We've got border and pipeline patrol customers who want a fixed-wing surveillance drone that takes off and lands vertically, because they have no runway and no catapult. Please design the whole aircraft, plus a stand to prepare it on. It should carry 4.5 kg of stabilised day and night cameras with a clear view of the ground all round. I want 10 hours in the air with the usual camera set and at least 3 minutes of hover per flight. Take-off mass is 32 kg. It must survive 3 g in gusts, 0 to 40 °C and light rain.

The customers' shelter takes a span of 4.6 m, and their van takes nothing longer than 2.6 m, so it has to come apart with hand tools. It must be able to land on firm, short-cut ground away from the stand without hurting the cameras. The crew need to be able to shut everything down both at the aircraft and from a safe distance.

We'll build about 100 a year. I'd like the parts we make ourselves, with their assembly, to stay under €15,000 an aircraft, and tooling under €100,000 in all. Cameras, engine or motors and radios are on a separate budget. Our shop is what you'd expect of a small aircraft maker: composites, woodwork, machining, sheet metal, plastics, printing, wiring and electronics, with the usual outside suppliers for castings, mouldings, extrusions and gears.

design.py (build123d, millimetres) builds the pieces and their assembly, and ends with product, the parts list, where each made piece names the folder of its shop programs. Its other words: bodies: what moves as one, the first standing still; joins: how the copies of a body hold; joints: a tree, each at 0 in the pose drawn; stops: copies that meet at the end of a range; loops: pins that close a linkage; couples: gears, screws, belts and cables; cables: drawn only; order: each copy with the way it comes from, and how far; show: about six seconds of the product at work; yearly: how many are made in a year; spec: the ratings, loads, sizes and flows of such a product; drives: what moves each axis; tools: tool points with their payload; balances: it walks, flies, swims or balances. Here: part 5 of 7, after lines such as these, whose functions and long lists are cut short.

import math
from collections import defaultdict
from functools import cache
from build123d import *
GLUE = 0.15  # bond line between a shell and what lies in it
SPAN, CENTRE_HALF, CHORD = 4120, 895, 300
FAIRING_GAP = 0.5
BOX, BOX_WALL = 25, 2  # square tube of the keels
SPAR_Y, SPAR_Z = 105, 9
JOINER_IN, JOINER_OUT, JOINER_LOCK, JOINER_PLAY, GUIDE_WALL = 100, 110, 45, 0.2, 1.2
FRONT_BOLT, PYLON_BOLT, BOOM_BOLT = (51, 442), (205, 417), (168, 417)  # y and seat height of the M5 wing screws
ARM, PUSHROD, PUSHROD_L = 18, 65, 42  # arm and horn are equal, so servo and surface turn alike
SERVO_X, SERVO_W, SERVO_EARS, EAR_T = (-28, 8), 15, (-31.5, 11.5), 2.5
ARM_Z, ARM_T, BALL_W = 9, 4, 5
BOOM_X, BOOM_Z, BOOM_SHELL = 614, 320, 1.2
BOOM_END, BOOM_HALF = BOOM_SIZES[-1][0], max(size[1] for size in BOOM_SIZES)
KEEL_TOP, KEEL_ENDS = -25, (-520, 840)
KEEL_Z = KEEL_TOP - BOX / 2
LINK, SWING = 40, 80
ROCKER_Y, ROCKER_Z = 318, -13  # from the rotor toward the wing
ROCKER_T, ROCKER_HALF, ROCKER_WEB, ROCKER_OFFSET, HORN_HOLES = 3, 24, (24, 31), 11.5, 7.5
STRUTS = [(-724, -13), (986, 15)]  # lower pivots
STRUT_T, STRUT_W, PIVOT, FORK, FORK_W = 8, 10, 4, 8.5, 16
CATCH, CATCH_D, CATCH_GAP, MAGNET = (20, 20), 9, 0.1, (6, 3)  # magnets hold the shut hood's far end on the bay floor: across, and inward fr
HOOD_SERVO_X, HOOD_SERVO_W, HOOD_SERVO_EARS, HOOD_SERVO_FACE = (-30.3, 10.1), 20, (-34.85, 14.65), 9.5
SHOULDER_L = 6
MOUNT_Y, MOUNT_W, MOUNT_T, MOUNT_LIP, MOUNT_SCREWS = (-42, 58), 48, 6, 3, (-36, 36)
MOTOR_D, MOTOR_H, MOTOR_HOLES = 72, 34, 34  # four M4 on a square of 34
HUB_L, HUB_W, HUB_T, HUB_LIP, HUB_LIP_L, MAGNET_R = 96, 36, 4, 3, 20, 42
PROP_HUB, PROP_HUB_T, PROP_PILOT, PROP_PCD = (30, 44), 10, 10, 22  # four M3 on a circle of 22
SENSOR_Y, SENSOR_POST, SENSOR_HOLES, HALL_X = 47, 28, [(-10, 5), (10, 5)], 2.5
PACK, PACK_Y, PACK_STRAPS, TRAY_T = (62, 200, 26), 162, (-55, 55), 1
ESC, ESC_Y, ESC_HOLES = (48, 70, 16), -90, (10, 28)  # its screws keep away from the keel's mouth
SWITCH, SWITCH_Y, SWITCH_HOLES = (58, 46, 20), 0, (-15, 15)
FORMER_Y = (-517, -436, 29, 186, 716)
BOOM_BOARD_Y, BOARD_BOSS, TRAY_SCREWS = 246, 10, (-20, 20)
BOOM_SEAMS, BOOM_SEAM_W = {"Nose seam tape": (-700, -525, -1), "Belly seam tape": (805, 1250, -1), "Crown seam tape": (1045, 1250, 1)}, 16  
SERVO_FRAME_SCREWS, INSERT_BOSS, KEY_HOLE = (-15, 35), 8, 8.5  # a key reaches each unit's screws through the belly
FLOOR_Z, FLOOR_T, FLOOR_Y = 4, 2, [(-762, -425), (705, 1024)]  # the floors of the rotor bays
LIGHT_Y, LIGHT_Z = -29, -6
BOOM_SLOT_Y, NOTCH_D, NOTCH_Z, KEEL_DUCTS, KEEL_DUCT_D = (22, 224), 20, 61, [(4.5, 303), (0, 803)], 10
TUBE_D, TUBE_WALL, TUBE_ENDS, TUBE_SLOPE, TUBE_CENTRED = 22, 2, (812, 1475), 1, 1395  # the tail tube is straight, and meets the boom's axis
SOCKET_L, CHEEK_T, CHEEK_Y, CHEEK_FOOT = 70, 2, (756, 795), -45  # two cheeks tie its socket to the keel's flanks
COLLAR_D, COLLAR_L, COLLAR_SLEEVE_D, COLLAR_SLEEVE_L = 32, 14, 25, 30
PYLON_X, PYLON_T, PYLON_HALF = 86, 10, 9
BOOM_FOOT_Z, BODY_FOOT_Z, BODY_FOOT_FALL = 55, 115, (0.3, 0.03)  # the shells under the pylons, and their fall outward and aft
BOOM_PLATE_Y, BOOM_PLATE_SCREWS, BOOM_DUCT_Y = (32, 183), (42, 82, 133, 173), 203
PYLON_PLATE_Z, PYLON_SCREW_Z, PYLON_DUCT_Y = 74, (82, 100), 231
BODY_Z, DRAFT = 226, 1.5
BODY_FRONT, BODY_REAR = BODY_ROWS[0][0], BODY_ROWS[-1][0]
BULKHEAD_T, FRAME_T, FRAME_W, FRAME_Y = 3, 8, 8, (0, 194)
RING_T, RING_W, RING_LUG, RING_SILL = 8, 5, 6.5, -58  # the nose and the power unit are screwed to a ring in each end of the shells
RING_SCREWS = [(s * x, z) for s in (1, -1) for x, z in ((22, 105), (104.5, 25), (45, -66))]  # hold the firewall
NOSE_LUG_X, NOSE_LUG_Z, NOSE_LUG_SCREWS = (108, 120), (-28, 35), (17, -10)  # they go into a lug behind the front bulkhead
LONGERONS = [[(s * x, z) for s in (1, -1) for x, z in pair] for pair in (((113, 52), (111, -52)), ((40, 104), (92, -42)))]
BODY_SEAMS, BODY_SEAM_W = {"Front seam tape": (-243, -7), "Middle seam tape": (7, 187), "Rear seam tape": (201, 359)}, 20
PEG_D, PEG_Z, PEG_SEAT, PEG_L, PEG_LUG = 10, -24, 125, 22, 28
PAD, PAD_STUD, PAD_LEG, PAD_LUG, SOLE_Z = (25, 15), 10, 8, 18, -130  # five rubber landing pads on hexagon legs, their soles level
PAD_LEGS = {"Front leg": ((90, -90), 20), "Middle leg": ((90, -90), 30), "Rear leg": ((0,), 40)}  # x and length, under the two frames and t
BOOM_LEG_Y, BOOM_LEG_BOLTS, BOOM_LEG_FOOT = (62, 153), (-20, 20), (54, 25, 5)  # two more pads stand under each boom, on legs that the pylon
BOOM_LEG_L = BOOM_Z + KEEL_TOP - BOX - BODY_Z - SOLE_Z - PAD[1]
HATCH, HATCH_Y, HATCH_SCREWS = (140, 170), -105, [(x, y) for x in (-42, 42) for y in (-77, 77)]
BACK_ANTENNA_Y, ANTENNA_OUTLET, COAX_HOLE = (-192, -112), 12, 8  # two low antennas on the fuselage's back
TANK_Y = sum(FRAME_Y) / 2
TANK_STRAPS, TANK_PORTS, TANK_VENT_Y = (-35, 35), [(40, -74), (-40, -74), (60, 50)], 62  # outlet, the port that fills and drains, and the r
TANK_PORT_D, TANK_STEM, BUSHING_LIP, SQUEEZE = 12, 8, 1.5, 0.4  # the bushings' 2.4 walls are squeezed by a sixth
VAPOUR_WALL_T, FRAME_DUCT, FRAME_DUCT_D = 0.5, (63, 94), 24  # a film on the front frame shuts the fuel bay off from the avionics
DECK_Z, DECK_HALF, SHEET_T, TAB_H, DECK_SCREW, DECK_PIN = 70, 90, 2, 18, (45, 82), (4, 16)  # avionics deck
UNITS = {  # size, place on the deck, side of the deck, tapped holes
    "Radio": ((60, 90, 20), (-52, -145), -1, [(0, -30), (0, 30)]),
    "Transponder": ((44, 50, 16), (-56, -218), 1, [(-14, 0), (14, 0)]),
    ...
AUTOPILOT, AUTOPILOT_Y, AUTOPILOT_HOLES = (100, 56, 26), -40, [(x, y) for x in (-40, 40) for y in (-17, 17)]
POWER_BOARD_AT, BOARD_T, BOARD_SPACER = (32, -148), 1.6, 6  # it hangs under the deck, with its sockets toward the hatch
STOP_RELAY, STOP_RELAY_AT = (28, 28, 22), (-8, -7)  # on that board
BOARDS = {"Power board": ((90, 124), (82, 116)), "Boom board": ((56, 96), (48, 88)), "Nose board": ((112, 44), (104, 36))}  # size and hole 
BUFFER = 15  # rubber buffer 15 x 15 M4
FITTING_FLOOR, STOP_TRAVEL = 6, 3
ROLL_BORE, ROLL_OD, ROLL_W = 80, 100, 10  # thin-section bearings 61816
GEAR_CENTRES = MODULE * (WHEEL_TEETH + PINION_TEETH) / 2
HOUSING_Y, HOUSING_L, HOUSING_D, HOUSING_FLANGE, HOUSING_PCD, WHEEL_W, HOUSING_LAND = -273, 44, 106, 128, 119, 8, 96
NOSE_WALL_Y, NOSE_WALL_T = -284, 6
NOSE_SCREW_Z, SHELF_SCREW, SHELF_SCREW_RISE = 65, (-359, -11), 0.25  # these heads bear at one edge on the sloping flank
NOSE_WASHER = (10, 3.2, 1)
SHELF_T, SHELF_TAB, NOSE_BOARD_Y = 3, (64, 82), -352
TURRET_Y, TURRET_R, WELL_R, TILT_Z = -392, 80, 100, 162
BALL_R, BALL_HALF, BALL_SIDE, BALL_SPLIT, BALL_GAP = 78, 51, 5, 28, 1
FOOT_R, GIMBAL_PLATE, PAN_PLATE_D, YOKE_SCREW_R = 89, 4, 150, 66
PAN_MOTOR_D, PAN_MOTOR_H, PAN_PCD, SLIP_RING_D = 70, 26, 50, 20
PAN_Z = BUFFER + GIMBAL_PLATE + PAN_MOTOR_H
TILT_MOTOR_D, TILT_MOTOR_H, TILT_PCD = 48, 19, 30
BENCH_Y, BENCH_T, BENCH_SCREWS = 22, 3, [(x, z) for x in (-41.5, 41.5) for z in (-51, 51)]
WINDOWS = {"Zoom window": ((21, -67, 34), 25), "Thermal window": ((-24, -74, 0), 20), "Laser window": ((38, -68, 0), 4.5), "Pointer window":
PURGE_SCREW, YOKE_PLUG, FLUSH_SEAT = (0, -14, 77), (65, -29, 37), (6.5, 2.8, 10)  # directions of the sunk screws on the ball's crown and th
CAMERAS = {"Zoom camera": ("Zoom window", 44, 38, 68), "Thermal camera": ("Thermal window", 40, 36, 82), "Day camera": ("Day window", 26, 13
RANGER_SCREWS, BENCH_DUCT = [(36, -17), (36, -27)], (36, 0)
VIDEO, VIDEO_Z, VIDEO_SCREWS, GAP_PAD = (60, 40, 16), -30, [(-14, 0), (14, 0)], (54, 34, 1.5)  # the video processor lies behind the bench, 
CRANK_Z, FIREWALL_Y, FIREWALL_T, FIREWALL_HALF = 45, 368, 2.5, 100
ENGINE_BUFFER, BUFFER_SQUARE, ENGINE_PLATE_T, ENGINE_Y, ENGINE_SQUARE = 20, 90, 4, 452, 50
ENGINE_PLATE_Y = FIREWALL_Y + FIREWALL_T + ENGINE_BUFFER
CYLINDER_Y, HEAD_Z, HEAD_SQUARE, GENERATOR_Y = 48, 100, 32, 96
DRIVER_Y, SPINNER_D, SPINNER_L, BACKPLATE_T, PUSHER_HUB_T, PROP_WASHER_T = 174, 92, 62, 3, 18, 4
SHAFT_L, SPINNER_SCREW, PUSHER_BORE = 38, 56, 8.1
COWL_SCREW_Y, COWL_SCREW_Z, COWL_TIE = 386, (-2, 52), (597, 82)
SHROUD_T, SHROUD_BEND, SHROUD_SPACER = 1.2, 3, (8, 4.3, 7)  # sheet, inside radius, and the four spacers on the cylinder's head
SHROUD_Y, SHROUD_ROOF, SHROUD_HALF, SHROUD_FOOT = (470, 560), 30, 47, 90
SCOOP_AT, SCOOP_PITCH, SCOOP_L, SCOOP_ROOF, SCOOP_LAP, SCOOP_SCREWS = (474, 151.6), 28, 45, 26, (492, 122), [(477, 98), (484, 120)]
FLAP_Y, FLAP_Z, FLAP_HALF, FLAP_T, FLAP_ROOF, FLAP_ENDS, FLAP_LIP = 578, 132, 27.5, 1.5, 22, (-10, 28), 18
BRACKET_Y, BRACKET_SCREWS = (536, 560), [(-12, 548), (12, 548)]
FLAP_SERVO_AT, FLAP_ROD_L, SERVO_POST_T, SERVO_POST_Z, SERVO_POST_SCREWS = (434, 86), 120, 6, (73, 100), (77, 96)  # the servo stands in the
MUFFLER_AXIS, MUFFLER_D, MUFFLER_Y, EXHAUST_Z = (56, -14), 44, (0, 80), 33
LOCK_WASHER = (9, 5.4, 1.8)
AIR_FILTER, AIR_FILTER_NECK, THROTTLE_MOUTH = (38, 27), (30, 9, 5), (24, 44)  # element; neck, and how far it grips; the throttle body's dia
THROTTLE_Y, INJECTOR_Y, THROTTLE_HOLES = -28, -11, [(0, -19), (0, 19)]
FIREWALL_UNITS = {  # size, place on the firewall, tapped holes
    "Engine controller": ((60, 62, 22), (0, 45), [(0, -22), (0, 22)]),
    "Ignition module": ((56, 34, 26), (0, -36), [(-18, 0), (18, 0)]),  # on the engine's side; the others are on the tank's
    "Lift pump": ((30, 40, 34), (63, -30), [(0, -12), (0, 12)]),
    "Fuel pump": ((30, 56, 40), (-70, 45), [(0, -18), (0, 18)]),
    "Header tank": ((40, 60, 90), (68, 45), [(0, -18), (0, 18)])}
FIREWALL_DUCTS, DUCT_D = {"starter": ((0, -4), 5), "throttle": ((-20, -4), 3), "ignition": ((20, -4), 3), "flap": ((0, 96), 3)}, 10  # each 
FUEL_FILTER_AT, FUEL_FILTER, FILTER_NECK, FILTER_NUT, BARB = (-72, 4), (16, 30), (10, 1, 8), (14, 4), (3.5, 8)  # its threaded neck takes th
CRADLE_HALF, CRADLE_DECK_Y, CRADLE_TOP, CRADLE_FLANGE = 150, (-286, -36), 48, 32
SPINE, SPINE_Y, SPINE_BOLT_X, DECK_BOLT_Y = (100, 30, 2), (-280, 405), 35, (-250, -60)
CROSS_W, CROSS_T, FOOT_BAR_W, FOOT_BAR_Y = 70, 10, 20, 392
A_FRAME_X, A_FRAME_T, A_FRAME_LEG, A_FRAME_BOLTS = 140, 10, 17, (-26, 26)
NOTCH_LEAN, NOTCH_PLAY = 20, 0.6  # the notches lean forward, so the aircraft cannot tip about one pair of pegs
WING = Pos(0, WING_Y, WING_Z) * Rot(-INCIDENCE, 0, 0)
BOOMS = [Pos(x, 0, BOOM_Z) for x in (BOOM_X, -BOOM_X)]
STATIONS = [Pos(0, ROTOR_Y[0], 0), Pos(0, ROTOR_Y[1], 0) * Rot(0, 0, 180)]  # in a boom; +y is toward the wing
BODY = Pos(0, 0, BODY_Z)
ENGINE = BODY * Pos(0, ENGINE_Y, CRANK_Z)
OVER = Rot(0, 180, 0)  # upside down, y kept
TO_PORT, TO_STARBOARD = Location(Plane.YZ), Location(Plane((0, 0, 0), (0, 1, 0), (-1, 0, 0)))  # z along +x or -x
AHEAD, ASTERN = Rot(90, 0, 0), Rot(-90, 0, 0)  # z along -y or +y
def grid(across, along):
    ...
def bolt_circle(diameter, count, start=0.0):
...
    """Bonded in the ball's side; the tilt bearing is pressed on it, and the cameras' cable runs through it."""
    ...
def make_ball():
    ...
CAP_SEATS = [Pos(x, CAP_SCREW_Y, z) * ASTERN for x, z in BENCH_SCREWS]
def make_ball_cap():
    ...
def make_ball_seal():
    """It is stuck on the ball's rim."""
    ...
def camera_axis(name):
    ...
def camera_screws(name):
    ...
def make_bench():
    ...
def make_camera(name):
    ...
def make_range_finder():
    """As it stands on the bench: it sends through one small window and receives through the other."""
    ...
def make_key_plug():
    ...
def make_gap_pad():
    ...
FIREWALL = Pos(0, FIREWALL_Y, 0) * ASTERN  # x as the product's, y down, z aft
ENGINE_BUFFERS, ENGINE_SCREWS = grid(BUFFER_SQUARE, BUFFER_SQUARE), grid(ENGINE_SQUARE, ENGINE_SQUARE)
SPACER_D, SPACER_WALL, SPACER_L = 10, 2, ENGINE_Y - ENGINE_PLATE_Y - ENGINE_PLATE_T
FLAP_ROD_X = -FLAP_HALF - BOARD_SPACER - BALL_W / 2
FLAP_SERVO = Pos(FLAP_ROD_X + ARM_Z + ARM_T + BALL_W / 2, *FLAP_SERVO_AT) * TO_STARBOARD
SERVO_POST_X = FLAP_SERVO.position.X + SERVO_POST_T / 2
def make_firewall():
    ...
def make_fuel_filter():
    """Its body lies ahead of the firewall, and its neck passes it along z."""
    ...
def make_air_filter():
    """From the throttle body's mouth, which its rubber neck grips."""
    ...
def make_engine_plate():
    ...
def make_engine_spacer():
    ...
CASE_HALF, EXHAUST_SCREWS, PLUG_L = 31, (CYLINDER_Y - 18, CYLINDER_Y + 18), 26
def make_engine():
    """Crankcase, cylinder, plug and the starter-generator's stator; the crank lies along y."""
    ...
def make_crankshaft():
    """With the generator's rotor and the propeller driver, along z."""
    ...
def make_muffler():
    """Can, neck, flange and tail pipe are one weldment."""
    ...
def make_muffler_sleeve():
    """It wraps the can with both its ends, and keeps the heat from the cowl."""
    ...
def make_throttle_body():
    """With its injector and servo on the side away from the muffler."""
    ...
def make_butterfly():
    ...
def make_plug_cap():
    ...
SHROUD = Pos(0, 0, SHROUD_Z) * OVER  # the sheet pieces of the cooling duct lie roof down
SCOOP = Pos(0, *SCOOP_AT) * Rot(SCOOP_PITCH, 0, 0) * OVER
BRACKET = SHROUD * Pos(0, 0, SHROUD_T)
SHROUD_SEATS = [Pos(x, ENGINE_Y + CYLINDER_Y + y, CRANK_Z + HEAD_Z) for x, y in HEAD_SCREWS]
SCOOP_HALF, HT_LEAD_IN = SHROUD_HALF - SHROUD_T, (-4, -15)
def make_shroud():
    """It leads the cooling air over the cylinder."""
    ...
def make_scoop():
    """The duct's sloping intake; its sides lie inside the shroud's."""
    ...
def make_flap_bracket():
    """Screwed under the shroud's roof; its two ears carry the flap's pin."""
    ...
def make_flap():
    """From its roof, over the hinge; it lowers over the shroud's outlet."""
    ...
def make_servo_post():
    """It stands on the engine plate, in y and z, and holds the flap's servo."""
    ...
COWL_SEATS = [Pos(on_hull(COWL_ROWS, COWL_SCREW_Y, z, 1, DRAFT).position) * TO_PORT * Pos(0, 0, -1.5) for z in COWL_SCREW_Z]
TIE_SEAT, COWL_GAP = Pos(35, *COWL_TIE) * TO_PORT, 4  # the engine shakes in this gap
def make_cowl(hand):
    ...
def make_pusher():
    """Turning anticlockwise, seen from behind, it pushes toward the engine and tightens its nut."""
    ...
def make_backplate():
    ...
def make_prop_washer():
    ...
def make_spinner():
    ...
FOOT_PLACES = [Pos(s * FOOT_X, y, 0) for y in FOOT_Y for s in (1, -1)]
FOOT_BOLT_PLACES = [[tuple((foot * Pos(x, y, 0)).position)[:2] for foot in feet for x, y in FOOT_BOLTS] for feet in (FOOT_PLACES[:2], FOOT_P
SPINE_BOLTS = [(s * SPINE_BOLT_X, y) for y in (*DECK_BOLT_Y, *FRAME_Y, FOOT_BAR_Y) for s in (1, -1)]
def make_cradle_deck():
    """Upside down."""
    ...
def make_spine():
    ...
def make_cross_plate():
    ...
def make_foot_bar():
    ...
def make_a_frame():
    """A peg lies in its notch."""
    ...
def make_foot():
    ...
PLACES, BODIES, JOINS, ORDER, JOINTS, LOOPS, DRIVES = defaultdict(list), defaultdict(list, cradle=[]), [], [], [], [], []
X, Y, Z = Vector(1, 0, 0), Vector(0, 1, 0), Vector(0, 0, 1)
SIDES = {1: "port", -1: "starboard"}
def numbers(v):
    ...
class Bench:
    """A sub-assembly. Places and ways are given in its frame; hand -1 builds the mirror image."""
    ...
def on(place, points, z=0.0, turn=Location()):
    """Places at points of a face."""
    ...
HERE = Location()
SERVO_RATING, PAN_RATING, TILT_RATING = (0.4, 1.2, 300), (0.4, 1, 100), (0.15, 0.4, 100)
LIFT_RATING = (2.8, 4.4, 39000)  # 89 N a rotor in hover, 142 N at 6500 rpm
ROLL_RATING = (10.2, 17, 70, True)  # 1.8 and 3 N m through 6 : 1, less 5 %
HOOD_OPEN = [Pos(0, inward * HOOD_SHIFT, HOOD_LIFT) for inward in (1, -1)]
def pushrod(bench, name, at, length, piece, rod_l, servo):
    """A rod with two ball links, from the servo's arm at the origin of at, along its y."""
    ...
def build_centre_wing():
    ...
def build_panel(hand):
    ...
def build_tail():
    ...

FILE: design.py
def build_rotor(boom, end, hand):
    """A lift unit and its hood drive. Neighbouring rotors turn in opposite senses, so chosen that the booms' twist helps a yaw command."""
    where = f"{SIDES[hand]} {('front', 'rear')[end]}"
    rotor, station = f"{where} rotor", STATIONS[end]
    lift = boom.sub(f"lift unit {end + 1}", station * Pos(0, 0, KEEL_TOP))
    lift.put("Motor mount", HERE)
    motor = lift.unit("Lift motor base", ("Lift motor bell", HERE), Pos(0, 0, MOUNT_T), rotor, Z * 60)
    lift.screws("Screw M4x14", on(HERE, grid(MOTOR_HOLES, MOTOR_HOLES), -MOUNT_LIP, OVER))
    lift.screws("Sensor post", on(HERE, SENSOR_SCREWS, MOUNT_T))
    lift.put("Park sensor board", Pos(0, SENSOR_Y, MOUNT_T + SENSOR_POST))
    lift.screws("Screw M3x35", on(HERE, SENSOR_SCREWS, MOUNT_T + SENSOR_POST + BOARD_T))
    top = lift.sub("hub", Pos(0, 0, MOUNT_T + MOTOR_H), rotor)
    hub = top.put("Index hub", HERE)
    for y in (-MAGNET_R, MAGNET_R):
        top.put("Magnet", Pos(0, y, 0), glue=hub)
    lift.take(top, Z * 60)
    lift.put("Lift propeller " + ("left", "right")[(hand > 0) != end], Pos(0, 0, MOUNT_T + MOTOR_H + HUB_T), body=rotor)
    lift.screws("Screw M3x20", on(HERE, bolt_circle(PROP_PCD, 4, 45), MOUNT_T + MOTOR_H + HUB_T + PROP_HUB_T), body=rotor)
    lift.hinge(rotor, "airframe", (0, 0, MOUNT_T + MOTOR_H / 2), Z, (motor, *LIFT_RATING))
    boom.put("Motor controller", station * Pos(0, ESC_Y, KEEL_TOP))
    boom.sleeved("Screw M3x30", 3, on(station, [(0, ESC_Y + y) for y in ESC_HOLES], KEEL_TOP - BOX_WALL))
    drive, link = boom.sub(f"hood drive {end + 1}", station * Pos(0, ROCKER_Y, ROCKER_Z)), f"{where} hood rocker"
    frame = drive.put("Servo frame", HERE)
    drive.inserts(on(HERE, [(0, y) for y in SERVO_FRAME_SCREWS], KEEL_TOP - ROCKER_Z, OVER), frame)
    servo = drive.unit("Hood servo", ("Hood servo disc", HERE), HOOD_SERVO, link, Z * 60)
    drive.screws("Tapping screw", on(HOOD_SERVO, [(x, 0) for x in HOOD_SERVO_EARS], EAR_T), 60)
    drive.put("Rocker", Location(Plane((0, -ROCKER_OFFSET, 0), (-1, 0, 0), (0, 1, 0))), Z * 60, body=link)
    drive.screws("Screw M3x6", [Pos(ROCKER_HALF + ROCKER_T, 0, z) * TO_PORT for z in (-HORN_HOLES, HORN_HOLES)], body=link)
    drive.put("Idler pin", Pos(-18.5, 0, 0) * TO_STARBOARD, glue=frame)
    drive.hinge(link, "airframe", (0, 0, 0), X, (servo, 1.2, 3.2, 60), range=[0, SWING])
    return lift, drive


def build_hood(boom, end, hand):
    """The hood on its rocker and strut, which stand upright while it is open. Each strut has its screw at the eye that shows in the gap."""
    where = f"{SIDES[hand]} {('front', 'rear')[end]}"
    name, eye, far = f"{where} hood", STATIONS[end] * Pos(0, ROCKER_Y, ROCKER_Z + LINK), Pos(0, STRUTS[end][0], STRUTS[end][1] + LINK)
    lid = boom.sub(f"hood {end + 1}", body=name)
    hood = lid.put(("Front hood", "Rear hood")[end], HOOD_OPEN[end])
    lid.put("Hood yoke", eye, -Z * 80, glue=hood)
    hanger = lid.sub("fork")
    fork = hanger.put(("Front hood fork", "Rear hood fork")[end], far, glue=hood)
    if end:
        pin_strut(hanger, end, hand, fork, far)
    lid.take(hanger, -Z * 80)
    for at in on(HOOD_OPEN[end], catches(end), FLOOR_Z + FLOOR_T + CATCH_GAP):
        lid.put("Magnet", at, -Z * 40, glue=fork)
    screw, body = (Pos(0, *STRUTS[end]), "airframe") if end else (far, name)
    boom.take(lid, Z * 120)
    for s, way in ((1, TO_PORT), (-1, TO_STARBOARD)):
        boom.put("Shoulder screw", eye * Pos(s * (ROCKER_HALF + ROCKER_T + SHOULDER_L), 0, 0) * way, body=f"{name} rocker")
    boom.put("Strut screw", screw * Pos(FORK_W / 2, 0, 0) * TO_PORT, body=body)
    boom.put("Lock nut M3", screw * Pos(-FORK_W / 2, 0, 0) * TO_STARBOARD, body=body)
    boom.hinge(name, f"{name} rocker", eye.position, X)
    boom.hinge(f"{name} strut", "airframe", (0, *STRUTS[end]), X)
    boom.loop(f"{name} strut", name, far.position, X)


def pin_strut(bench, end, hand, fork, pivot):
    """The front strut is pinned in the floor's fork, the rear one in its hood's."""
    link = bench.sub("link", Pos(0, *STRUTS[end]) * TO_PORT, f"{SIDES[hand]} {('front', 'rear')[end]} hood strut")
    eye = link.put("Strut", HERE)
    link.put("Strut bush", Pos(0, LINK, -STRUT_T / 2), press=eye)
    bench.take(link, Z * (-40 if end else 40))
    bench.put("Strut pin", pivot * Pos(-FORK_W / 2, 0, 0) * TO_PORT, glue=fork)


def build_boom(hand):
    """Both booms are alike, but for the propellers' hands and the light."""
    boom, under = Bench(f"{SIDES[hand]} boom", BOOMS[hand < 0]), KEEL_TOP - BOX_WALL
    keel = boom.put("Keel", Pos(0, 0, KEEL_Z))
    for duct in KEEL_DUCTS:
        boom.put("Keel grommet", Pos(*duct, under), snap=keel)
    cheeks = [boom.put("Tail cheek", Pos(s * ((BOX + CHEEK_T) / 2 + GLUE), 0, 0) * TO_PORT, X * s * 40, glue=keel) for s in (1, -1)]
    mouth = on_tube(TUBE_ENDS[0]) * ASTERN
    tube = boom.put("Tail tube", mouth, glue=boom.put("Tail socket", mouth, Z * 60, glue=cheeks))
    plate = boom.put("Boom pylon plate", TO_PORT, Z * 60)
    bolts, legs = [(0, y) for y in BOOM_PLATE_SCREWS], on(HERE, [(0, y) for y in BOOM_LEG_Y], KEEL_TOP - BOX, OVER)
    boom.screws("Tube spacer M4", on(HERE, bolts, under, OVER))
    boom.screws("Boom leg", legs)
    boom.screws("Screw M4x40", on(HERE, bolts, KEEL_TOP - BOX - BOOM_LEG_FOOT[2], OVER))
    boom.screws("Landing pad", [leg * Pos(0, 0, BOOM_LEG_L) for leg in legs])
    formers = [boom.put("Former", Pos(0, y, 0) * AHEAD, Z * 120, glue=keel) for y in FORMER_Y]
    boom.put("Arming switch", Pos(0, SWITCH_Y, KEEL_TOP))
    boom.sleeved("Screw M3x30", 3, on(HERE, [(0, SWITCH_Y + y) for y in SWITCH_HOLES], under))
    tray = boom.sub("board", Pos(0, BOOM_BOARD_Y, KEEL_TOP))
    tray.inserts(on(HERE, [(0, y) for y in TRAY_SCREWS], 0, OVER), tray.put("Board tray", HERE))
    tray.put("Boom board", Pos(0, 0, BOARD_BOSS))
    tray.screws("Tapping screw", on(HERE, grid(*BOARDS["Boom board"][1]), BOARD_BOSS + BOARD_T))
    boom.take(tray, Z * 100)
    boom.sleeved("Screw M3x30", 3, on(HERE, [(0, BOOM_BOARD_Y + y) for y in TRAY_SCREWS], under))
    for end, station in enumerate(STATIONS):
        lift, drive = build_rotor(boom, end, hand)
        bed = station * Pos(0, PACK_Y, KEEL_TOP)
        boom.put("Pack tray", bed, glue=keel)
        pack = boom.put("Lift pack", bed * Pos(0, 0, TRAY_T))
        for y in PACK_STRAPS:
            boom.strap("Pack strap", bed * Pos(0, y, 0) * AHEAD, pack, keel)
        boom.take(drive, Z * 150)
        boom.sleeved("Screw M3x30", 3, on(station, [(0, ROCKER_Y + y) for y in SERVO_FRAME_SCREWS], under))
        boom.take(lift, Z * 150)
        boom.sleeved("Screw M4x30", 4, on(station, [(0, y) for y in MOUNT_SCREWS], under))
    halves = [boom.put("Boom left half", Rot(0, 90, 0), glue=formers + [tube, plate])]
    floors = [boom.put(piece, Pos(0, 0, FLOOR_Z), Z * 2 - X * 8, -X * 100, glue=halves[0]) for piece in ("Front bay floor", "Rear bay floor")]
    for end, floor in enumerate(floors):
        for at in on(HERE, catches(end), FLOOR_Z + FLOOR_T - MAGNET[1]):
            boom.put("Magnet", at, glue=floor)
    tapes = [boom.put(name, HERE if side > 0 else OVER, -X * 100, glue=halves[0]) for name, (_, _, side) in BOOM_SEAMS.items()]
    halves.append(boom.put("Boom right half", Rot(0, -90, 0), glue=formers + floors + tapes + [tube, plate, halves[0]]))
    boom.control(f"{SIDES[hand]} arming plug", "Arming socket", "Arming plug", boom_fitting_place("Arming socket"), halves[1], type="slide", range=[0, 12], comes_out=True)
    boom.put("Charge socket", boom_fitting_place("Charge socket"), glue=halves[1])
    boom.put("Boom hatch", HERE, -X * 60, glue=halves[1])  # held by tape, so that it peels off
    strut, pivots = boom.sub("strut"), [Pos(0, *pivot) for pivot in STRUTS]
    pin_strut(strut, 0, hand, strut.put("Floor fork", pivots[0], glue=halves), pivots[0])
    boom.take(strut, Z * 100)
    boom.put("Tube fork", pivots[1], glue=tube)
    boom.put("Boom pylon fairing", BOOM_FOOT, glue=plate)
    boom.put(f"{SIDES[hand].capitalize()} light", Pos(hand * (BOOM_HALF + GLUE), LIGHT_Y, LIGHT_Z) * (TO_PORT if hand > 0 else TO_STARBOARD), glue=halves[hand < 0])
    for end in (0, 1):
        build_hood(boom, end, hand)
    return boom

def build_gimbal(nose):
    ball = nose.sub("ball", Pos(0, TURRET_Y, TILT_Z), "tilt")
    shell = ball.put("Camera ball", HERE)
    bench_seats = [Pos(x, BENCH_Y, z) * ASTERN for x, z in BENCH_SCREWS]
    ball.inserts(bench_seats, shell)
    panes = {name: ball.put(name, window_place(name), glue=shell) for name in WINDOWS}
    ball.put("Window bezel", window_place("Thermal window") * Pos(0, 0, GLUE), glue=panes["Thermal window"])
    trunnion = ball.put("Tilt trunnion", Pos(BALL_HALF, 0, 0) * TO_PORT, -X * 16, Y * 120, glue=shell)
    ball.put("Trunnion liner", Pos(CHEEK + TILT_BEARING[3], 0, 0) * TO_PORT, press=trunnion)
    ball.put("Trim weight", TRIM_SEAT * Pos(0, 0, GLUE), TRIM_SEAT.z_axis.direction * 50, Y * 150, glue=shell)
    stator = Pos(-STATOR_SEAT, 0, 0) * TO_PORT
    tilt = ball.unit("Tilt rotor", ("Tilt stator", HERE), stator, "pan", -X * 60)[::-1]
    ball.screws("Screw M3x10", on(stator, TILT_SCREWS, TILT_MOTOR_H + BALL_SIDE))
    JOINS.extend([plug, shell, "press"] for plug in ball.screws("Key plug", on(Pos(BALL_HALF, 0, 0) * TO_PORT, TILT_SCREWS), 30))
    cameras = ball.sub("cameras", Pos(0, BENCH_Y, 0) * AHEAD)
    bench = cameras.put("Camera bench", HERE)
    cameras.put("Bench grommet", Pos(*BENCH_DUCT, 0) * OVER, snap=bench)
    for name, at, screws in [(name, Pos(*camera_axis(name), 0), camera_screws(name)) for name in CAMERAS] + [("Range finder", HERE, RANGER_SCREWS)]:
        cameras.put(name, at)
        cameras.screws("Screw M3x8", on(at, screws, -BENCH_T, OVER))
    back = Pos(0, VIDEO_Z, -BENCH_T) * OVER
    cameras.screws("Board spacer", on(back, VIDEO_SCREWS))
    video = cameras.put("Video processor", back * Pos(0, 0, BOARD_SPACER))
    cameras.screws("Screw M3x25", on(back, VIDEO_SCREWS, BOARD_SPACER + VIDEO[2] - 2))
    cameras.put("Gap pad", back * Pos(0, 0, BOARD_SPACER + VIDEO[2]), glue=video)
    ball.take(cameras, Y * 150)
    ball.put("Ball seal", Pos(0, BALL_SPLIT, 0) * ASTERN, glue=shell)
    ball.put("Ball cap", HERE, Y * 120)  # its posts stand in thermal paste
    ball.screws("Sealing washer", CAP_SEATS)
    ball.screws("Screw M3x18", [seat * Pos(0, 0, SEAL_WASHER[2]) for seat in CAP_SEATS])
    ball.plug(on_sphere(PURGE_SCREW, BALL_R), shell)
    rings = ball.unit("Tilt bearing inner ring", ("Tilt bearing outer ring", HERE), Pos(CHEEK, 0, 0) * TO_PORT, "pan", X * 40)
    ball.hinge("tilt", "pan", (0, 0, 0), X, (tilt, *TILT_RATING), range=[-100, 20])
    turret, yokes = nose.sub("turret", Pos(0, TURRET_Y, 0), "pan"), []
    turret.take(ball, Z)
    for piece, s, screws in (("Motor yoke", -1, YOKE_SCREWS[2:]), ("Bearing yoke", 1, YOKE_SCREWS[:2])):
        half = turret.sub(piece.lower())
        yokes.append(half.put(piece, Pos(0, 0, TILT_Z)))
        half.inserts(on(HERE, screws, PAN_Z + GIMBAL_PLATE, OVER), yokes[-1])
        half.plug(Pos(0, 0, TILT_Z) * on_sphere((s * YOKE_PLUG[0], *YOKE_PLUG[1:]), TURRET_R), yokes[-1])
        turret.take(half, X * s * 150)
    turret.screws("Screw M3x8", on(Pos(-STATOR_SCREW_X, 0, TILT_Z) * TO_STARBOARD, TILT_SCREWS))
    JOINS.extend([[rings[0], trunnion, "press"], [rings[1], yokes[1], "glue"]])
    base = turret.sub("base", body="nose roll")
    base.put("Foot plate", Pos(0, 0, BUFFER))
    pan = base.unit("Pan stator", ("Pan rotor", HERE), Pos(0, 0, BUFFER + GIMBAL_PLATE), "pan", Z * 60)
    base.screws("Screw M3x8", on(HERE, PAN_SCREWS, BUFFER, OVER))
    _, stub = base.unit("Slip ring", ("Slip ring rotor", HERE), Pos(0, 0, BUFFER), "pan", -Z * 60)
    base.screws("Screw M3x5", on(HERE, SLIP_RING_SCREWS, BUFFER - 2, OVER))
    base.put("Pan plate", Pos(0, 0, PAN_Z), body="pan", glue=stub)
    base.screws("Screw M3x8", on(HERE, PAN_SCREWS, PAN_Z + GIMBAL_PLATE), body="pan")
    base.hinge("pan", "nose roll", (0, 0, PAN_Z - PAN_MOTOR_H / 2), Z, (pan, *PAN_RATING))
    turret.take(base, -Z * 80)
    turret.screws("Screw M3x8", on(HERE, YOKE_SCREWS, PAN_Z, OVER))
    return turret


def build_nose():
    nose, wall = Bench("nose", BODY, "nose roll"), Pos(0, NOSE_WALL_Y, 0) * AHEAD
    nose.put("Nose bulkhead", wall * Pos(0, 0, -NOSE_WALL_T / 2))
    nose.put("Roll spigot", Pos(0, SPIGOT_Y, 0) * ASTERN)
    nose.screws("Screw M4x10", on(wall, SPIGOT_SCREWS))
    axis = Pos(0, NOSE_WALL_Y, -GEAR_CENTRES) * ASTERN
    motor = nose.unit("Roll motor", ("Roll motor shaft", HERE), axis, "roll pinion", -Y * 100)
    nose.screws("Screw M3x10", on(axis, ROLL_MOTOR_SCREWS, NOSE_WALL_T))
    gear = axis * Pos(0, 0, PINION_Y - NOSE_WALL_Y)
    nose.put("Roll pinion", gear, body="roll pinion")
    nose.put("Set screw M3x4", gear * PINION_SCREW, body="roll pinion")
    nose.hinge("nose roll", "airframe", (0, HOUSING_Y + HOUSING_L / 2, 0), Y, (motor, *ROLL_RATING), range=[0, 180], after={"lift": 300})
    nose.hinge("roll pinion", "nose roll", (0, NOSE_WALL_Y, -GEAR_CENTRES), Y)
    shelf = nose.sub("shelf", Pos(0, TURRET_Y, 0) * OVER)
    shelf.put("Gimbal shelf", HERE)
    shelf.screws("Isolator", on(HERE, FOOT_SCREWS, 0, OVER))
    shelf.screws("Lock nut M4", on(HERE, FOOT_SCREWS, SHELF_T))
    shelf.screws("Board spacer", on(HERE, NOSE_BOARD_SCREWS, SHELF_T))
    shelf.put("Nose board", Pos(0, NOSE_BOARD_Y - TURRET_Y, SHELF_T + BOARD_SPACER))
    shelf.screws("Screw M3x12", on(HERE, NOSE_BOARD_SCREWS, SHELF_T + BOARD_SPACER + BOARD_T))
    nose.take(shelf, -Y * 250)
    for at in on(wall, SHELF_BOLTS, SHELF_T):
        nose.put("Screw M4x8", at, -Y * 14, -Z * 150)
    shell = nose.sub("shell")
    cone = shell.put("Nose cone", HERE)
    collar = shell.put("Pitot boss", HERE, Y * 400, glue=cone)
    nose.take(shell, -Y * 400)
    for seat in NOSE_SEATS:
        nose.put("Nose washer", seat)
        nose.put("Black screw M3x8", seat * Pos(0, 0, NOSE_WASHER[2]))
    for seat in SHELF_SEATS:
        nose.put("Black screw M3x8", seat * Pos(0, 0, SHELF_SCREW_RISE))
    tip = PITOT_SEAT * Pos(0, 0, FAIRING_GAP)
    nose.put("Pitot probe", tip, glue=nose.put("Pitot ferrule", tip, glue=[cone, collar]))
    nose.take(build_gimbal(nose), Z * 200)
    nose.screws("Screw M4x8", on(Pos(0, TURRET_Y, 0), FOOT_SCREWS, BUFFER + GIMBAL_PLATE), 300)
    return nose


def build_avionics():
    """A drawer that carries the nose: the two are joined on the bench, and come out forward together."""
    bay = Bench("avionics", BODY)
    bay.put("Front bulkhead", Pos(0, BODY_FRONT + BULKHEAD_T / 2, 0) * AHEAD)
    seat = Pos(0, HOUSING_Y, 0) * ASTERN
    housing = bay.put("Roll housing", seat, -Y * 80)
    bay.screws("Screw M4x8", on(seat, HOUSING_SCREWS, HOUSING_STEP + BULKHEAD_T))
    bay.step([bay.copy("Nose lug", Pos(s * sum(NOSE_LUG_X) / 2, RING_Y[0], 0) * AHEAD) for s in (1, -1)], Y * 40)
    bay.screws("Screw M4x10", on(Pos(0, BODY_FRONT, 0) * AHEAD, LUG_SCREWS))
    for z, way in ((0, -Y), (HOUSING_L - ROLL_W, Y)):
        if z:
            bay.put("Bearing spacer", seat * Pos(0, 0, ROLL_W), body="nose roll")
        outer, inner = bay.unit("Roll bearing outer ring", ("Roll bearing inner ring", HERE), seat * Pos(0, 0, z), "nose roll", way * 60)
        JOINS.append([outer, housing, "press"])
    deck = bay.sub("deck", Pos(0, 0, DECK_Z))
    deck.put("Avionics deck", HERE)
    bay.take(deck, Y * 80)
    for at in on(Pos(0, DECK_Y[0] + SHEET_T, 0) * AHEAD, DECK_SCREWS, 0, OVER):
        bay.put("Screw M3x5", at, Y * 100, Z * 100)
    top = Pos(0, 0, DECK_Z + SHEET_T)
    for name, unit in UNITS.items():
        at = Pos(0, 0, DECK_Z) * on_deck(name)
        bay.put(name, at)
        bay.screws("Screw M3x6", on(at, unit[3], -SHEET_T, OVER))
    bay.screws("Board spacer", on(top, POWER_BOARD_SCREWS, -SHEET_T, OVER))
    board = top * Pos(*POWER_BOARD_AT, -SHEET_T - BOARD_SPACER) * OVER
    bay.put("Stop relay", board * Pos(*STOP_RELAY_AT, BOARD_T), glue=bay.put("Power board", board))
    bay.screws("Screw M3x14", on(top, POWER_BOARD_SCREWS, -SHEET_T - BOARD_SPACER - BOARD_T, OVER))
    bay.screws("Lock nut M3", on(top, POWER_BOARD_SCREWS))
    pilot = bay.sub("autopilot", top * Pos(0, AUTOPILOT_Y, BUFFER))
    pilot.put("Autopilot", HERE)
    pilot.screws("Gel mount", on(HERE, AUTOPILOT_HOLES, 0, OVER))
    bay.take(pilot, Z * 80)
    bay.screws("Screw M4x6", on(top * Pos(0, AUTOPILOT_Y, 0), AUTOPILOT_HOLES, -SHEET_T, OVER))
    bay.take(build_nose(), -Y * 150)
    nut = seat * Pos(0, 0, HOUSING_L)
    bay.put("Ring nut", nut, Y * 20, -Z * 200, body="nose roll")
    bay.put("Brass-tipped screw", nut * RING_NUT_SCREW, body="nose roll")
    return bay


def build_firewall():
    wall = Bench("firewall", BODY * FIREWALL)
    firewall = wall.put("Firewall", HERE)
    for (x, z), d in FIREWALL_DUCTS.values():
        wall.put("Starter grommet" if d > 3 else "Grommet", Pos(x, -z, 0), snap=firewall)
    for name, (_, (x, z), holes) in FIREWALL_UNITS.items():
        at = Pos(x, -z, FIREWALL_T) if name == "Ignition module" else Pos(x, -z, 0) * OVER
        wall.put(name, at)
        wall.screws("Screw M3x8", on(at, holes, -FIREWALL_T, OVER))
    neck = Pos(FUEL_FILTER_AT[0], -FUEL_FILTER_AT[1], 0)
    wall.put("Fuel filter", neck, -Z * 80)
    wall.put("Filter nut", neck * Pos(0, 0, FIREWALL_T))
    wall.screws("Engine buffer", on(Pos(0, -CRANK_Z, 0), ENGINE_BUFFERS, FIREWALL_T))
    wall.screws("Lock nut M6", on(Pos(0, -CRANK_Z, 0), ENGINE_BUFFERS, 0, OVER))
    return wall


def build_engine():
    engine = Bench("engine", ENGINE)
    crank = engine.unit("Engine", ("Crankshaft", ASTERN), HERE, "pusher", Z)
    engine.hinge("pusher", "airframe", (0, 120, 0), Y, (crank, 2.5, 3, 42000))
    throttle = engine.unit("Throttle body", ("Throttle butterfly", Pos(0, THROTTLE_Y, 0)), HERE, "throttle", -Y * 60)
    engine.hinge("throttle", "airframe", (0, THROTTLE_Y, 0), X, (throttle, 0.1, 0.3, 300), range=[-80, 0])
    engine.screws("Screw M4x10", on(AHEAD, THROTTLE_HOLES, 4))
    engine.screws("Engine spacer", on(AHEAD, ENGINE_SCREWS))
    engine.put("Engine plate", AHEAD * Pos(0, 0, SPACER_L))
    engine.screws("Cap screw M5x70", on(AHEAD, ENGINE_SCREWS, SPACER_L + ENGINE_PLATE_T))
    engine.put("Air filter", AHEAD * Pos(0, 0, THROTTLE_MOUTH[1]), clamp=throttle[0])
    post = engine.sub("flap servo", ENGINE.inverse() * BODY)
    post.put("Servo post", Pos(SERVO_POST_X, 0, 0) * TO_PORT)
    servo = post.unit("Servo", ("Servo arm", Rot(0, 0, -90)), FLAP_SERVO, "flap servo", Z * 60)
    post.screws("Screw M3x8", on(FLAP_SERVO, [(x, 0) for x in SERVO_EARS], EAR_T))
    post.hinge("flap servo", "airframe", FLAP_SERVO.position, X, (servo, *SERVO_RATING), range=[0, 25])
    engine.take(post, Z * 80)
    engine.screws("Screw M3x10", on(AHEAD, [(SERVO_POST_X, z - CRANK_Z) for z in SERVO_POST_SCREWS], SPACER_L + ENGINE_PLATE_T))
    muffler = engine.put("Muffler", HERE, X * 80)
    seats = [Pos(CASE_HALF + 5, y, EXHAUST_Z) * TO_PORT for y in EXHAUST_SCREWS]
    engine.screws("Lock washer", seats)
    engine.screws("Cap screw M5x14", [seat * Pos(0, 0, LOCK_WASHER[2]) for seat in seats])
    engine.strap("Muffler sleeve", HERE, muffler)
    return engine


def build_shroud():
    duct, hinge = Bench("shroud", BODY), Pos(0, FLAP_Y, FLAP_Z)
    duct.put("Shroud", SHROUD)
    intake = duct.sub("scoop", SCOOP)
    scoop = intake.put("Scoop", HERE)
    intake.put("Scoop grommet", Pos(*HT_LEAD_IN, 0), snap=scoop)
    duct.take(intake, -Z * 120)
    for s, out, inward in ((1, TO_PORT, TO_STARBOARD), (-1, TO_STARBOARD, TO_PORT)):
        duct.screws("Black screw M3x8", [Pos(s * SHROUD_HALF, y, z) * out for y, z in SCOOP_SCREWS])
        for y, z in SCOOP_SCREWS:
            duct.put("Lock nut M3", Pos(s * (SCOOP_HALF - SHROUD_T), y, z) * inward, -X * s * 20, -Z * 100)
    duct.put("Flap bracket", BRACKET)
    duct.screws("Black screw M3x8", on(SHROUD, BRACKET_SCREWS, 0, OVER))
    duct.screws("Lock nut M3", on(BRACKET, BRACKET_SCREWS, SHEET_T))
    duct.put("Cooling flap", hinge * Pos(0, 0, FLAP_ROOF) * OVER, Y * 80, body="cooling flap")
    duct.put("Flap pin", hinge * Pos(FLAP_HALF, 0, 0) * TO_PORT, body="cooling flap")
    duct.put("Lock nut M3", hinge * Pos(-FLAP_HALF, 0, 0) * TO_STARBOARD, body="cooling flap")
    duct.hinge("cooling flap", "airframe", hinge.position, X)
    return duct


def link_flap(body):
    """The rod from the servo's arm, past the cylinder, to the flap's cheek."""
    start, end = Vector(FLAP_ROD_X, FLAP_SERVO_AT[0], FLAP_SERVO_AT[1] + ARM), Vector(FLAP_ROD_X, FLAP_Y, FLAP_Z - ARM)
    run, cheek = end - start, Pos(-FLAP_HALF, end.Y, end.Z)
    body.take(pushrod(body, "cooling flap", Pos(start) * Rot(math.degrees(math.atan2(run.Z, run.Y)), 0, 0), run.length, "Flap rod", FLAP_ROD_L, "flap servo"), run.normalized() * 220)
    body.put("Screw M3x10", Pos(start - X * BALL_W / 2) * TO_STARBOARD, body="flap servo")
    body.put("Board spacer", cheek * TO_STARBOARD, Y * 80, body="cooling flap")
    body.put("Screw M3x20", Pos(end - X * BALL_W / 2) * TO_STARBOARD, body="cooling flap")
    body.put("Lock nut M3", cheek * Pos(FLAP_T, 0, 0) * TO_PORT, X * 20, Y * 80, body="cooling flap")


def build_fuselage():
    body = Bench("fuselage", BODY)
    faces = [Pos(0, y, 0) * AHEAD for y in FRAME_Y]
    plate_screws = [(s * PYLON_X, z) for s in (1, -1) for z in PYLON_SCREW_Z]
    frames = [body.put("Front frame", faces[0])]
    for at in on(faces[0], DECK_SCREWS, -FRAME_T / 2):
        body.put("Deck pin", at, press=frames[0])
    plates = [body.put("Pylon plate", Pos(s * PYLON_X, 0, 0) * TO_PORT, Y * 60) for s in (1, -1)]
    body.screws("Screw M4x16", on(faces[0], plate_screws, FRAME_T / 2))
    body.put("Vapour wall", faces[0] * Pos(0, 0, -(FRAME_T + VAPOUR_WALL_T) / 2 - 0.05), Y * 260, glue=frames[0])
    for (x, z), side in zip(FRAME_DUCTS, SIDES.values()):
        body.pour(f"{side.capitalize()} cable seal", faces[0] * Pos(x, z, 0), frames[0])
    tank = body.put("Tank", Pos(0, TANK_Y, TANK_Z), Y * 260)
    for seat, fitting in zip(TANK_SEATS, ("Tank pick-up", "Tank fitting", "Tank fitting", "Vent valve")):
        bushing = body.put("Tank bushing", Pos(0, TANK_Y, TANK_Z) * seat, snap=tank)
        body.put(fitting, Pos(0, TANK_Y, TANK_Z) * seat * Pos(0, 0, BUSHING_LIP), press=bushing)
    frames.append(body.put("Rear frame", faces[1], Y * 60))
    body.screws("Screw M4x16", on(faces[1], plate_screws, -FRAME_T / 2, OVER))
    for y in TANK_STRAPS:
        body.strap("Tank strap", Pos(0, TANK_Y + y, TANK_Z) * AHEAD, tank, *plates)
    tub, hatch = body.sub("belly"), Pos(0, HATCH_Y, 0)
    lower = tub.put("Lower shell", OVER)
    ledge = tub.put("Hatch frame", hatch, glue=lower)
    tub.inserts([hatch * seat * Pos(0, 0, -HATCH_BOSS) for seat in HATCH_SEATS], ledge)
    for name in ("Ground socket", "Tank vent", "Bay vent", "Fuel coupling"):
        tub.put(name, fitting_place(name, *FITTING_SIDES[name]), glue=lower)
    tub.control("master switch", "Master switch", "Master key", fitting_place("Master switch", -1), lower, type="hinge", range=[0, 90])
    tub.control("stop button", "Stop button", "Stop mushroom", fitting_place("Stop button", -1), lower, type="slide", range=[-STOP_TRAVEL, 0])
    body.take(tub, -Z * 200)
    JOINS.extend([lower, frame, "glue"] for frame in frames)
    ends = [Pos(0, y, 0) * AHEAD for y in RING_Y]
    rings = [body.put(piece, at, Z * 300, glue=lower) for piece, at in zip(("Front ring", "Engine ring"), ends)]
    tapes = [body.put(name, Rot(0, s * 90, 0), Z * 200, glue=lower) for name in BODY_SEAMS for s in (1, -1)]
    for rear, piece in enumerate(("Front longeron", "Rear longeron")):
        for x, z in LONGERONS[rear]:
            body.put(piece, Pos(x, LONGERON_Y[rear][0], z) * ASTERN, Y * (2 * rear - 1) * 300, glue=[frames[rear], rings[rear]])
    upper = body.put("Upper shell", HERE, glue=frames + plates + rings + tapes + [lower])
    for side in FITTING_SIDES["Static port"]:
        body.put("Static port", fitting_place("Static port", side), glue=upper)
    for y in BACK_ANTENNA_Y:
        body.taped("Satellite antenna", "Antenna tape", on_back(y), upper)
    body.take(build_firewall(), Y * 150)
    body.screws("Screw M4x10", on(ends[1], RING_SCREWS, -RING_T / 2 - FIREWALL_T, OVER))
    for row, (leg, (_, length)) in enumerate(PAD_LEGS.items()):
        feet = [Pos(0, PAD_Y[row], 0) * AHEAD * seat for seat in pad_seats(row)]
        body.screws(leg, feet)
        body.screws("Landing pad", [at * Pos(0, 0, length) for at in feet])
    for hand, way, plate in zip((1, -1), (TO_PORT, TO_STARBOARD), plates):
        body.screws("Cradle peg", [Pos(hand * PEG_SEAT, y, PEG_Z) * way for y in FRAME_Y])
        body.put(f"{SIDES[hand].capitalize()} pylon fairing", Pos(hand * PYLON_X, 0, BODY_FOOT_Z), glue=plate)
    body.take(build_engine(), Y * 150)
    body.screws("Screw M6x10", on(Pos(0, ENGINE_PLATE_Y, CRANK_Z) * ASTERN, ENGINE_BUFFERS, ENGINE_PLATE_T), 320)
    body.screws("Shroud spacer", SHROUD_SEATS)
    body.take(build_shroud(), Z * 150)
    body.screws("Black screw M4x14", [seat * Pos(0, 0, SHROUD_SPACER[2] + SHROUD_T) for seat in SHROUD_SEATS])
    link_flap(body)
    body.put("Plug cap", Pos(0, ENGINE_Y + CYLINDER_Y, CRANK_Z + HEAD_Z + PLUG_L - 16), press="Engine-1")
    cowl = body.sub("starboard cowl")
    cowl.inserts([Pos(0, *COWL_TIE) * TO_PORT], cowl.put("Starboard cowl", HERE))
    body.take(cowl, -X * 200)
    body.put("Port cowl", HERE, X * 200)
    body.screws("Cap screw M3x40", [TIE_SEAT])
    for hand, way in ((1, TO_PORT), (-1, TO_STARBOARD)):
        body.screws("Screw M3x14", [Pos(hand * seat.position.X, seat.position.Y, seat.position.Z) * way for seat in COWL_SEATS])
    shaft, z = Pos(0, ENGINE_Y + DRIVER_Y, CRANK_Z) * ASTERN * Rot(0, 0, 90), 0
    for piece, thick in (("Spinner backplate", BACKPLATE_T), ("Pusher propeller", PUSHER_HUB_T), ("Propeller washer", PROP_WASHER_T), ("Lock nut M8", 0)):
        body.put(piece, shaft * Pos(0, 0, z), body="pusher")
        z += thick
    body.put("Spinner", shaft * Pos(0, 0, BACKPLATE_T), body="pusher")
    body.put("Screw M4x30", shaft * Pos(0, 0, BACKPLATE_T + SPINNER_SCREW), body="pusher")
    body.take(build_avionics(), -Y * 12, -Z * 22, -Y * 280)
    for pair in (FLANK_SEATS[:2], FLANK_SEATS[2:]):
        body.screws("Screw M4x14", [ends[0] * seat for seat in pair])
    body.put("Belly hatch", hatch, -Z * 60)
    body.screws("Screw M3x8", [hatch * seat for seat in HATCH_SEATS])
    return body


def build_aircraft():
    craft = Bench("aircraft")
    craft.take(build_fuselage(), Z)
    craft.take(build_centre_wing(), Z * 200)
    for x, rear in ((PYLON_X, PYLON_BOLT), (BOOM_X, BOOM_BOLT)):
        for hand in SIDES:
            if x == BOOM_X:
                craft.take(build_boom(hand), -Z * 400)
            craft.put("Cap screw M5x50", Pos(hand * x, *FRONT_BOLT))
            craft.put("Cap screw M5x25", Pos(hand * x, *rear))
    for hand in SIDES:
        craft.take(build_panel(hand), X * hand * 150)
        craft.put("Screw M5x12", WING * Pos(hand * (CENTRE_HALF - JOINER_LOCK), SPAR_Y, SPAR_Z - BOX / 2) * OVER, -WING.z_axis.direction * 400)
    craft.take(build_tail(), on_tube(0).y_axis.direction * 100)
    craft.screws("Screw M4x8", [boom * on_tube(LOCK_Y) * Pos(0, 0, -COLLAR_D / 2) * OVER for boom in BOOMS], 300)
    return craft


def build_product():
    cradle, top = Bench("cradle", body="cradle"), Pos(0, 0, CRADLE_TOP)
    cradle.put("Cradle spine", Pos(0, 0, CRADLE_TOP - SPINE[1] / 2))
    cradle.put("Cradle deck", Pos(0, 0, CRADLE_TOP + SHEET_T) * OVER, Z * 80)
    cradle.screws("Screw M5x40", on(top, SPINE_BOLTS[:4], SHEET_T))
    cradle.screws("Cross plate", [top * Pos(0, y, 0) for y in FRAME_Y])
    cradle.put("Foot bar", top * Pos(0, FOOT_BAR_Y, 0))
    cradle.screws("Cap screw M5x50", on(top, SPINE_BOLTS[4:], CROSS_T))
    cradle.sleeved("Lock nut M5", 5, on(top, SPINE_BOLTS, -SPINE[2]))
    cradle.step([cradle.copy("Cradle foot", at) for at in FOOT_PLACES], -Z * 80)
    cradle.screws("Screw M5x16", on(top, FOOT_BOLT_PLACES[0], SHEET_T))
    cradle.screws("Cap screw M5x25", on(top, FOOT_BOLT_PLACES[1], CROSS_T))
    for hand, way in ((1, TO_PORT), (-1, TO_STARBOARD)):
        cradle.step([cradle.copy("A-frame", top * Pos(hand * A_FRAME_X, y, 0) * TO_PORT) for y in FRAME_Y], X * hand * 60)
        cradle.screws("Screw M5x20", [top * Pos(hand * (A_FRAME_X + A_FRAME_T / 2), y + u, CROSS_T / 2) * way for y in FRAME_Y for u in A_FRAME_BOLTS])
    climb = Z.rotate(Axis.X, NOTCH_LEAN)
    JOINTS.append({"name": "lift", "type": "slide", "on": "cradle", "moves": "airframe", "at": [0, TANK_Y, BODY_Z + PEG_Z], "axis": numbers(climb), "range": [0, 400], "lifts_off": True, "comes_out": True, "holds_by": "load"})
    cradle.take(build_aircraft(), climb * 300)
    ORDER.extend(cradle.steps)


build_product()

if __name__ == "__main__":
    assembly = Compound(children=[
        *[at * make_spine() for at in PLACES["Cradle spine"]],  # Cradle spine
        *[at * make_cradle_deck() for at in PLACES["Cradle deck"]],  # Cradle deck
        *[at * make_cross_plate() for at in PLACES["Cross plate"]],  # Cross plate
        *[at * make_foot_bar() for at in PLACES["Foot bar"]],  # Foot bar
        *[at * make_foot() for at in PLACES["Cradle foot"]],  # Cradle foot
        *[at * make_a_frame() for at in PLACES["A-frame"]],  # A-frame
        *[at * make_frame(0) for at in PLACES["Front frame"]],  # Front frame
        *[at * make_frame(1) for at in PLACES["Rear frame"]],  # Rear frame
        *[at * make_pylon_plate() for at in PLACES["Pylon plate"]],  # Pylon plate
        *[at * make_ring(0) for at in PLACES["Front ring"]],  # Front ring
        *[at * make_ring(1) for at in PLACES["Engine ring"]],  # Engine ring
        *[at * make_longeron(0) for at in PLACES["Front longeron"]],  # Front longeron
        *[at * make_longeron(1) for at in PLACES["Rear longeron"]],  # Rear longeron
        *[at * make_front_bulkhead() for at in PLACES["Front bulkhead"]],  # Front bulkhead

        *[at * make_nose_lug() for at in PLACES["Nose lug"]],  # Nose lug
        *[at * make_vapour_wall() for at in PLACES["Vapour wall"]],  # Vapour wall
        *[at * make_cable_seal(1) for at in PLACES["Port cable seal"]],  # Port cable seal
        *[at * make_cable_seal(-1) for at in PLACES["Starboard cable seal"]],  # Starboard cable seal
        *[at * make_avionics_deck() for at in PLACES["Avionics deck"]],  # Avionics deck
        *[at * make_radio() for at in PLACES["Radio"]],  # Radio
        *[at * make_deck_unit("Transponder") for at in PLACES["Transponder"]],  # Transponder
        *[at * make_deck_unit("Satellite receiver") for at in PLACES["Satellite receiver"]],  # Satellite receiver
        *[at * make_deck_unit("Backup battery") for at in PLACES["Backup battery"]],  # Backup battery
        *[at * make_deck_unit("Stop receiver") for at in PLACES["Stop receiver"]],  # Stop receiver
        *[at * make_deck_unit("Starter switch") for at in PLACES["Starter switch"]],  # Starter switch
        *[at * make_unit(AUTOPILOT, AUTOPILOT_HOLES, 4, 11) for at in PLACES["Autopilot"]],  # Autopilot
        *[at * make_circuit_board("Power board") for at in PLACES["Power board"]],  # Power board
        *[at * make_stop_relay() for at in PLACES["Stop relay"]],  # Stop relay
        *[at * make_tank() for at in PLACES["Tank"]],  # Tank
        *[at * make_tank_bushing() for at in PLACES["Tank bushing"]],  # Tank bushing
        *[at * make_pick_up() for at in PLACES["Tank pick-up"]],  # Tank pick-up
        *[at * make_tank_fitting() for at in PLACES["Tank fitting"]],  # Tank fitting
        *[at * make_tank_fitting() for at in PLACES["Vent valve"]],  # Vent valve
        *[at * make_tank_strap() for at in PLACES["Tank strap"]],  # Tank strap
        *[at * make_body_shell(1) for at in PLACES["Upper shell"]],  # Upper shell
        *[at * make_body_shell(-1) for at in PLACES["Lower shell"]],  # Lower shell
        *[at * make_body_tape("Front seam tape") for at in PLACES["Front seam tape"]],  # Front seam tape
        *[at * make_body_tape("Middle seam tape") for at in PLACES["Middle seam tape"]],  # Middle seam tape
        *[at * make_body_tape("Rear seam tape") for at in PLACES["Rear seam tape"]],  # Rear seam tape
        *[at * make_hatch_frame() for at in PLACES["Hatch frame"]],  # Hatch frame
        *[at * make_hatch() for at in PLACES["Belly hatch"]],  # Belly hatch
        *[at * make_fitting("Static port") for at in PLACES["Static port"]],  # Static port
        *[at * make_fitting("Ground socket") for at in PLACES["Ground socket"]],  # Ground socket
        *[at * make_fitting("Tank vent") for at in PLACES["Tank vent"]],  # Tank vent
        *[at * make_fitting("Bay vent") for at in PLACES["Bay vent"]],  # Bay vent
        *[at * make_fitting("Fuel coupling") for at in PLACES["Fuel coupling"]],  # Fuel coupling
        *[at * make_fitting("Master switch") for at in PLACES["Master switch"]],  # Master switch
        *[at * make_knob("Master switch") for at in PLACES["Master key"]],  # Master key
        *[at * make_fitting("Stop button") for at in PLACES["Stop button"]],  # Stop button
        *[at * make_knob("Stop button") for at in PLACES["Stop mushroom"]],  # Stop mushroom
        *[at * make_peg() for at in PLACES["Cradle peg"]],  # Cradle peg
        *[at * make_hexagon(PAD_LEG, PAD_LEGS["Front leg"][1], 5, PAD_STUD + 1, PAD_STUD) for at in PLACES["Front leg"]],  # Front leg
        *[at * make_hexagon(PAD_LEG, PAD_LEGS["Middle leg"][1], 5, PAD_STUD + 1, PAD_STUD) for at in PLACES["Middle leg"]],  # Middle leg
        *[at * make_hexagon(PAD_LEG, PAD_LEGS["Rear leg"][1], 5, PAD_STUD + 1, PAD_STUD) for at in PLACES["Rear leg"]],  # Rear leg
        *[at * make_sleeve(*NOSE_WASHER) for at in PLACES["Nose washer"]],  # Nose washer
        *[at * make_landing_pad() for at in PLACES["Landing pad"]],  # Landing pad
        *[at * make_fairing(False, 1) for at in PLACES["Port pylon fairing"]],  # Port pylon fairing
        *[at * make_fairing(False, -1) for at in PLACES["Starboard pylon fairing"]],  # Starboard pylon fairing
        *[at * make_firewall() for at in PLACES["Firewall"]],  # Firewall
        *[at * make_firewall_unit("Engine controller") for at in PLACES["Engine controller"]],  # Engine controller
        *[at * make_firewall_unit("Ignition module") for at in PLACES["Ignition module"]],  # Ignition module
        *[at * make_firewall_unit("Lift pump") for at in PLACES["Lift pump"]],  # Lift pump
        *[at * make_firewall_unit("Fuel pump") for at in PLACES["Fuel pump"]],  # Fuel pump
        *[at * make_fuel_filter() for at in PLACES["Fuel filter"]],  # Fuel filter
        *[at * make_hexagon(*FILTER_NUT, FILTER_NECK[0], FILTER_NUT[1]) for at in PLACES["Filter nut"]],  # Filter nut
        *[at * make_firewall_unit("Header tank") for at in PLACES["Header tank"]],  # Header tank
        *[at * make_buffer(ENGINE_BUFFER, 6, 18) for at in PLACES["Engine buffer"]],  # Engine buffer
        *[at * make_engine_plate() for at in PLACES["Engine plate"]],  # Engine plate
        *[at * make_engine_spacer() for at in PLACES["Engine spacer"]],  # Engine spacer
        *[at * make_engine() for at in PLACES["Engine"]],  # Engine
        *[at * make_crankshaft() for at in PLACES["Crankshaft"]],  # Crankshaft
        *[at * make_throttle_body() for at in PLACES["Throttle body"]],  # Throttle body
        *[at * make_butterfly() for at in PLACES["Throttle butterfly"]],  # Throttle butterfly
        *[at * make_muffler() for at in PLACES["Muffler"]],  # Muffler
        *[at * make_sleeve(*LOCK_WASHER) for at in PLACES["Lock washer"]],  # Lock washer
        *[at * make_air_filter() for at in PLACES["Air filter"]],  # Air filter
        *[at * make_plug_cap() for at in PLACES["Plug cap"]],  # Plug cap
        *[at * make_muffler_sleeve() for at in PLACES["Muffler sleeve"]],  # Muffler sleeve
        *[at * make_shroud() for at in PLACES["Shroud"]],  # Shroud
        *[at * make_sleeve(*SHROUD_SPACER) for at in PLACES["Shroud spacer"]],  # Shroud spacer
        *[at * make_scoop() for at in PLACES["Scoop"]],  # Scoop
        *[at * make_flap_bracket() for at in PLACES["Flap bracket"]],  # Flap bracket
        *[at * make_shoulder_screw(2 * FLAP_HALF, 6) for at in PLACES["Flap pin"]],  # Flap pin
        *[at * make_servo_post() for at in PLACES["Servo post"]],  # Servo post
        *[at * make_threaded_rod(3, FLAP_ROD_L) for at in PLACES["Flap rod"]],  # Flap rod
        *[at * make_flap() for at in PLACES["Cooling flap"]],  # Cooling flap
        *[at * make_cowl(1) for at in PLACES["Port cowl"]],  # Port cowl
        *[at * make_cowl(-1) for at in PLACES["Starboard cowl"]],  # Starboard cowl
        *[at * make_backplate() for at in PLACES["Spinner backplate"]],  # Spinner backplate
        *[at * make_pusher() for at in PLACES["Pusher propeller"]],  # Pusher propeller
        *[at * make_prop_washer() for at in PLACES["Propeller washer"]],  # Propeller washer
        *[at * make_spinner() for at in PLACES["Spinner"]],  # Spinner
        *[at * make_roll_housing() for at in PLACES["Roll housing"]],  # Roll housing
        *[at * make_roll_bearing(True) for at in PLACES["Roll bearing outer ring"]],  # Roll bearing outer ring
        *[at * make_roll_bearing(False) for at in PLACES["Roll bearing inner ring"]],  # Roll bearing inner ring
        *[at * make_bearing_spacer() for at in PLACES["Bearing spacer"]],  # Bearing spacer
        *[at * make_spigot() for at in PLACES["Roll spigot"]],  # Roll spigot
        *[at * make_ring_nut() for at in PLACES["Ring nut"]],  # Ring nut
        *[at * make_roll_motor() for at in PLACES["Roll motor"]],  # Roll motor
        *[at * make_roll_shaft() for at in PLACES["Roll motor shaft"]],  # Roll motor shaft
        *[at * make_pinion() for at in PLACES["Roll pinion"]],  # Roll pinion
        *[at * make_nose_bulkhead() for at in PLACES["Nose bulkhead"]],  # Nose bulkhead
        *[at * make_nose_cone() for at in PLACES["Nose cone"]],  # Nose cone
        *[at * make_pitot_boss() for at in PLACES["Pitot boss"]],  # Pitot boss
        *[at * make_circuit_board("Nose board") for at in PLACES["Nose board"]],  # Nose board
        *[at * make_ferrule() for at in PLACES["Pitot ferrule"]],  # Pitot ferrule
        *[at * make_pitot() for at in PLACES["Pitot probe"]],  # Pitot probe
        *[at * make_shelf() for at in PLACES["Gimbal shelf"]],  # Gimbal shelf
        *[at * make_buffer(BUFFER, 4, 10) for at in PLACES["Isolator"]],  # Isolator
        *[at * make_buffer(BUFFER, 4, 10) for at in PLACES["Gel mount"]],  # Gel mount
        *[at * make_foot_plate() for at in PLACES["Foot plate"]],  # Foot plate
        *[at * make_pan_motor(False) for at in PLACES["Pan stator"]],  # Pan stator
        *[at * make_pan_motor(True) for at in PLACES["Pan rotor"]],  # Pan rotor
        *[at * make_slip_ring(False) for at in PLACES["Slip ring"]],  # Slip ring
        *[at * make_slip_ring(True) for at in PLACES["Slip ring rotor"]],  # Slip ring rotor
        *[at * make_pan_plate() for at in PLACES["Pan plate"]],  # Pan plate
        *[at * make_yoke(True) for at in PLACES["Motor yoke"]],  # Motor yoke
        *[at * make_yoke(False) for at in PLACES["Bearing yoke"]],  # Bearing yoke
        *[at * make_tilt_motor(False) for at in PLACES["Tilt stator"]],  # Tilt stator
        *[at * make_tilt_motor(True) for at in PLACES["Tilt rotor"]],  # Tilt rotor
        *[at * make_sleeve(TILT_BEARING[1], TILT_BEARING[0], TILT_BEARING[3]) for at in PLACES["Tilt bearing inner ring"]],  # Tilt bearing inner ring
        *[at * make_sleeve(TILT_BEARING[2], TILT_BEARING[1] + 0.06, TILT_BEARING[3]) for at in PLACES["Tilt bearing outer ring"]],  # Tilt bearing outer ring
        *[at * make_trunnion() for at in PLACES["Tilt trunnion"]],  # Tilt trunnion
        *[at * make_ball() for at in PLACES["Camera ball"]],  # Camera ball
        *[at * make_ball_cap() for at in PLACES["Ball cap"]],  # Ball cap
        *[at * make_ball_seal() for at in PLACES["Ball seal"]],  # Ball seal
        *[at * make_sleeve(*SEAL_WASHER) for at in PLACES["Sealing washer"]],  # Sealing washer
        *[at * make_key_plug() for at in PLACES["Key plug"]],  # Key plug
        *[at * make_gap_pad() for at in PLACES["Gap pad"]],  # Gap pad
        *[at * make_bench() for at in PLACES["Camera bench"]],  # Camera bench
        *[at * make_camera("Zoom camera") for at in PLACES["Zoom camera"]],  # Zoom camera
        *[at * make_camera("Thermal camera") for at in PLACES["Thermal camera"]],  # Thermal camera
        *[at * make_camera("Day camera") for at in PLACES["Day camera"]],  # Day camera
        *[at * make_range_finder() for at in PLACES["Range finder"]],  # Range finder
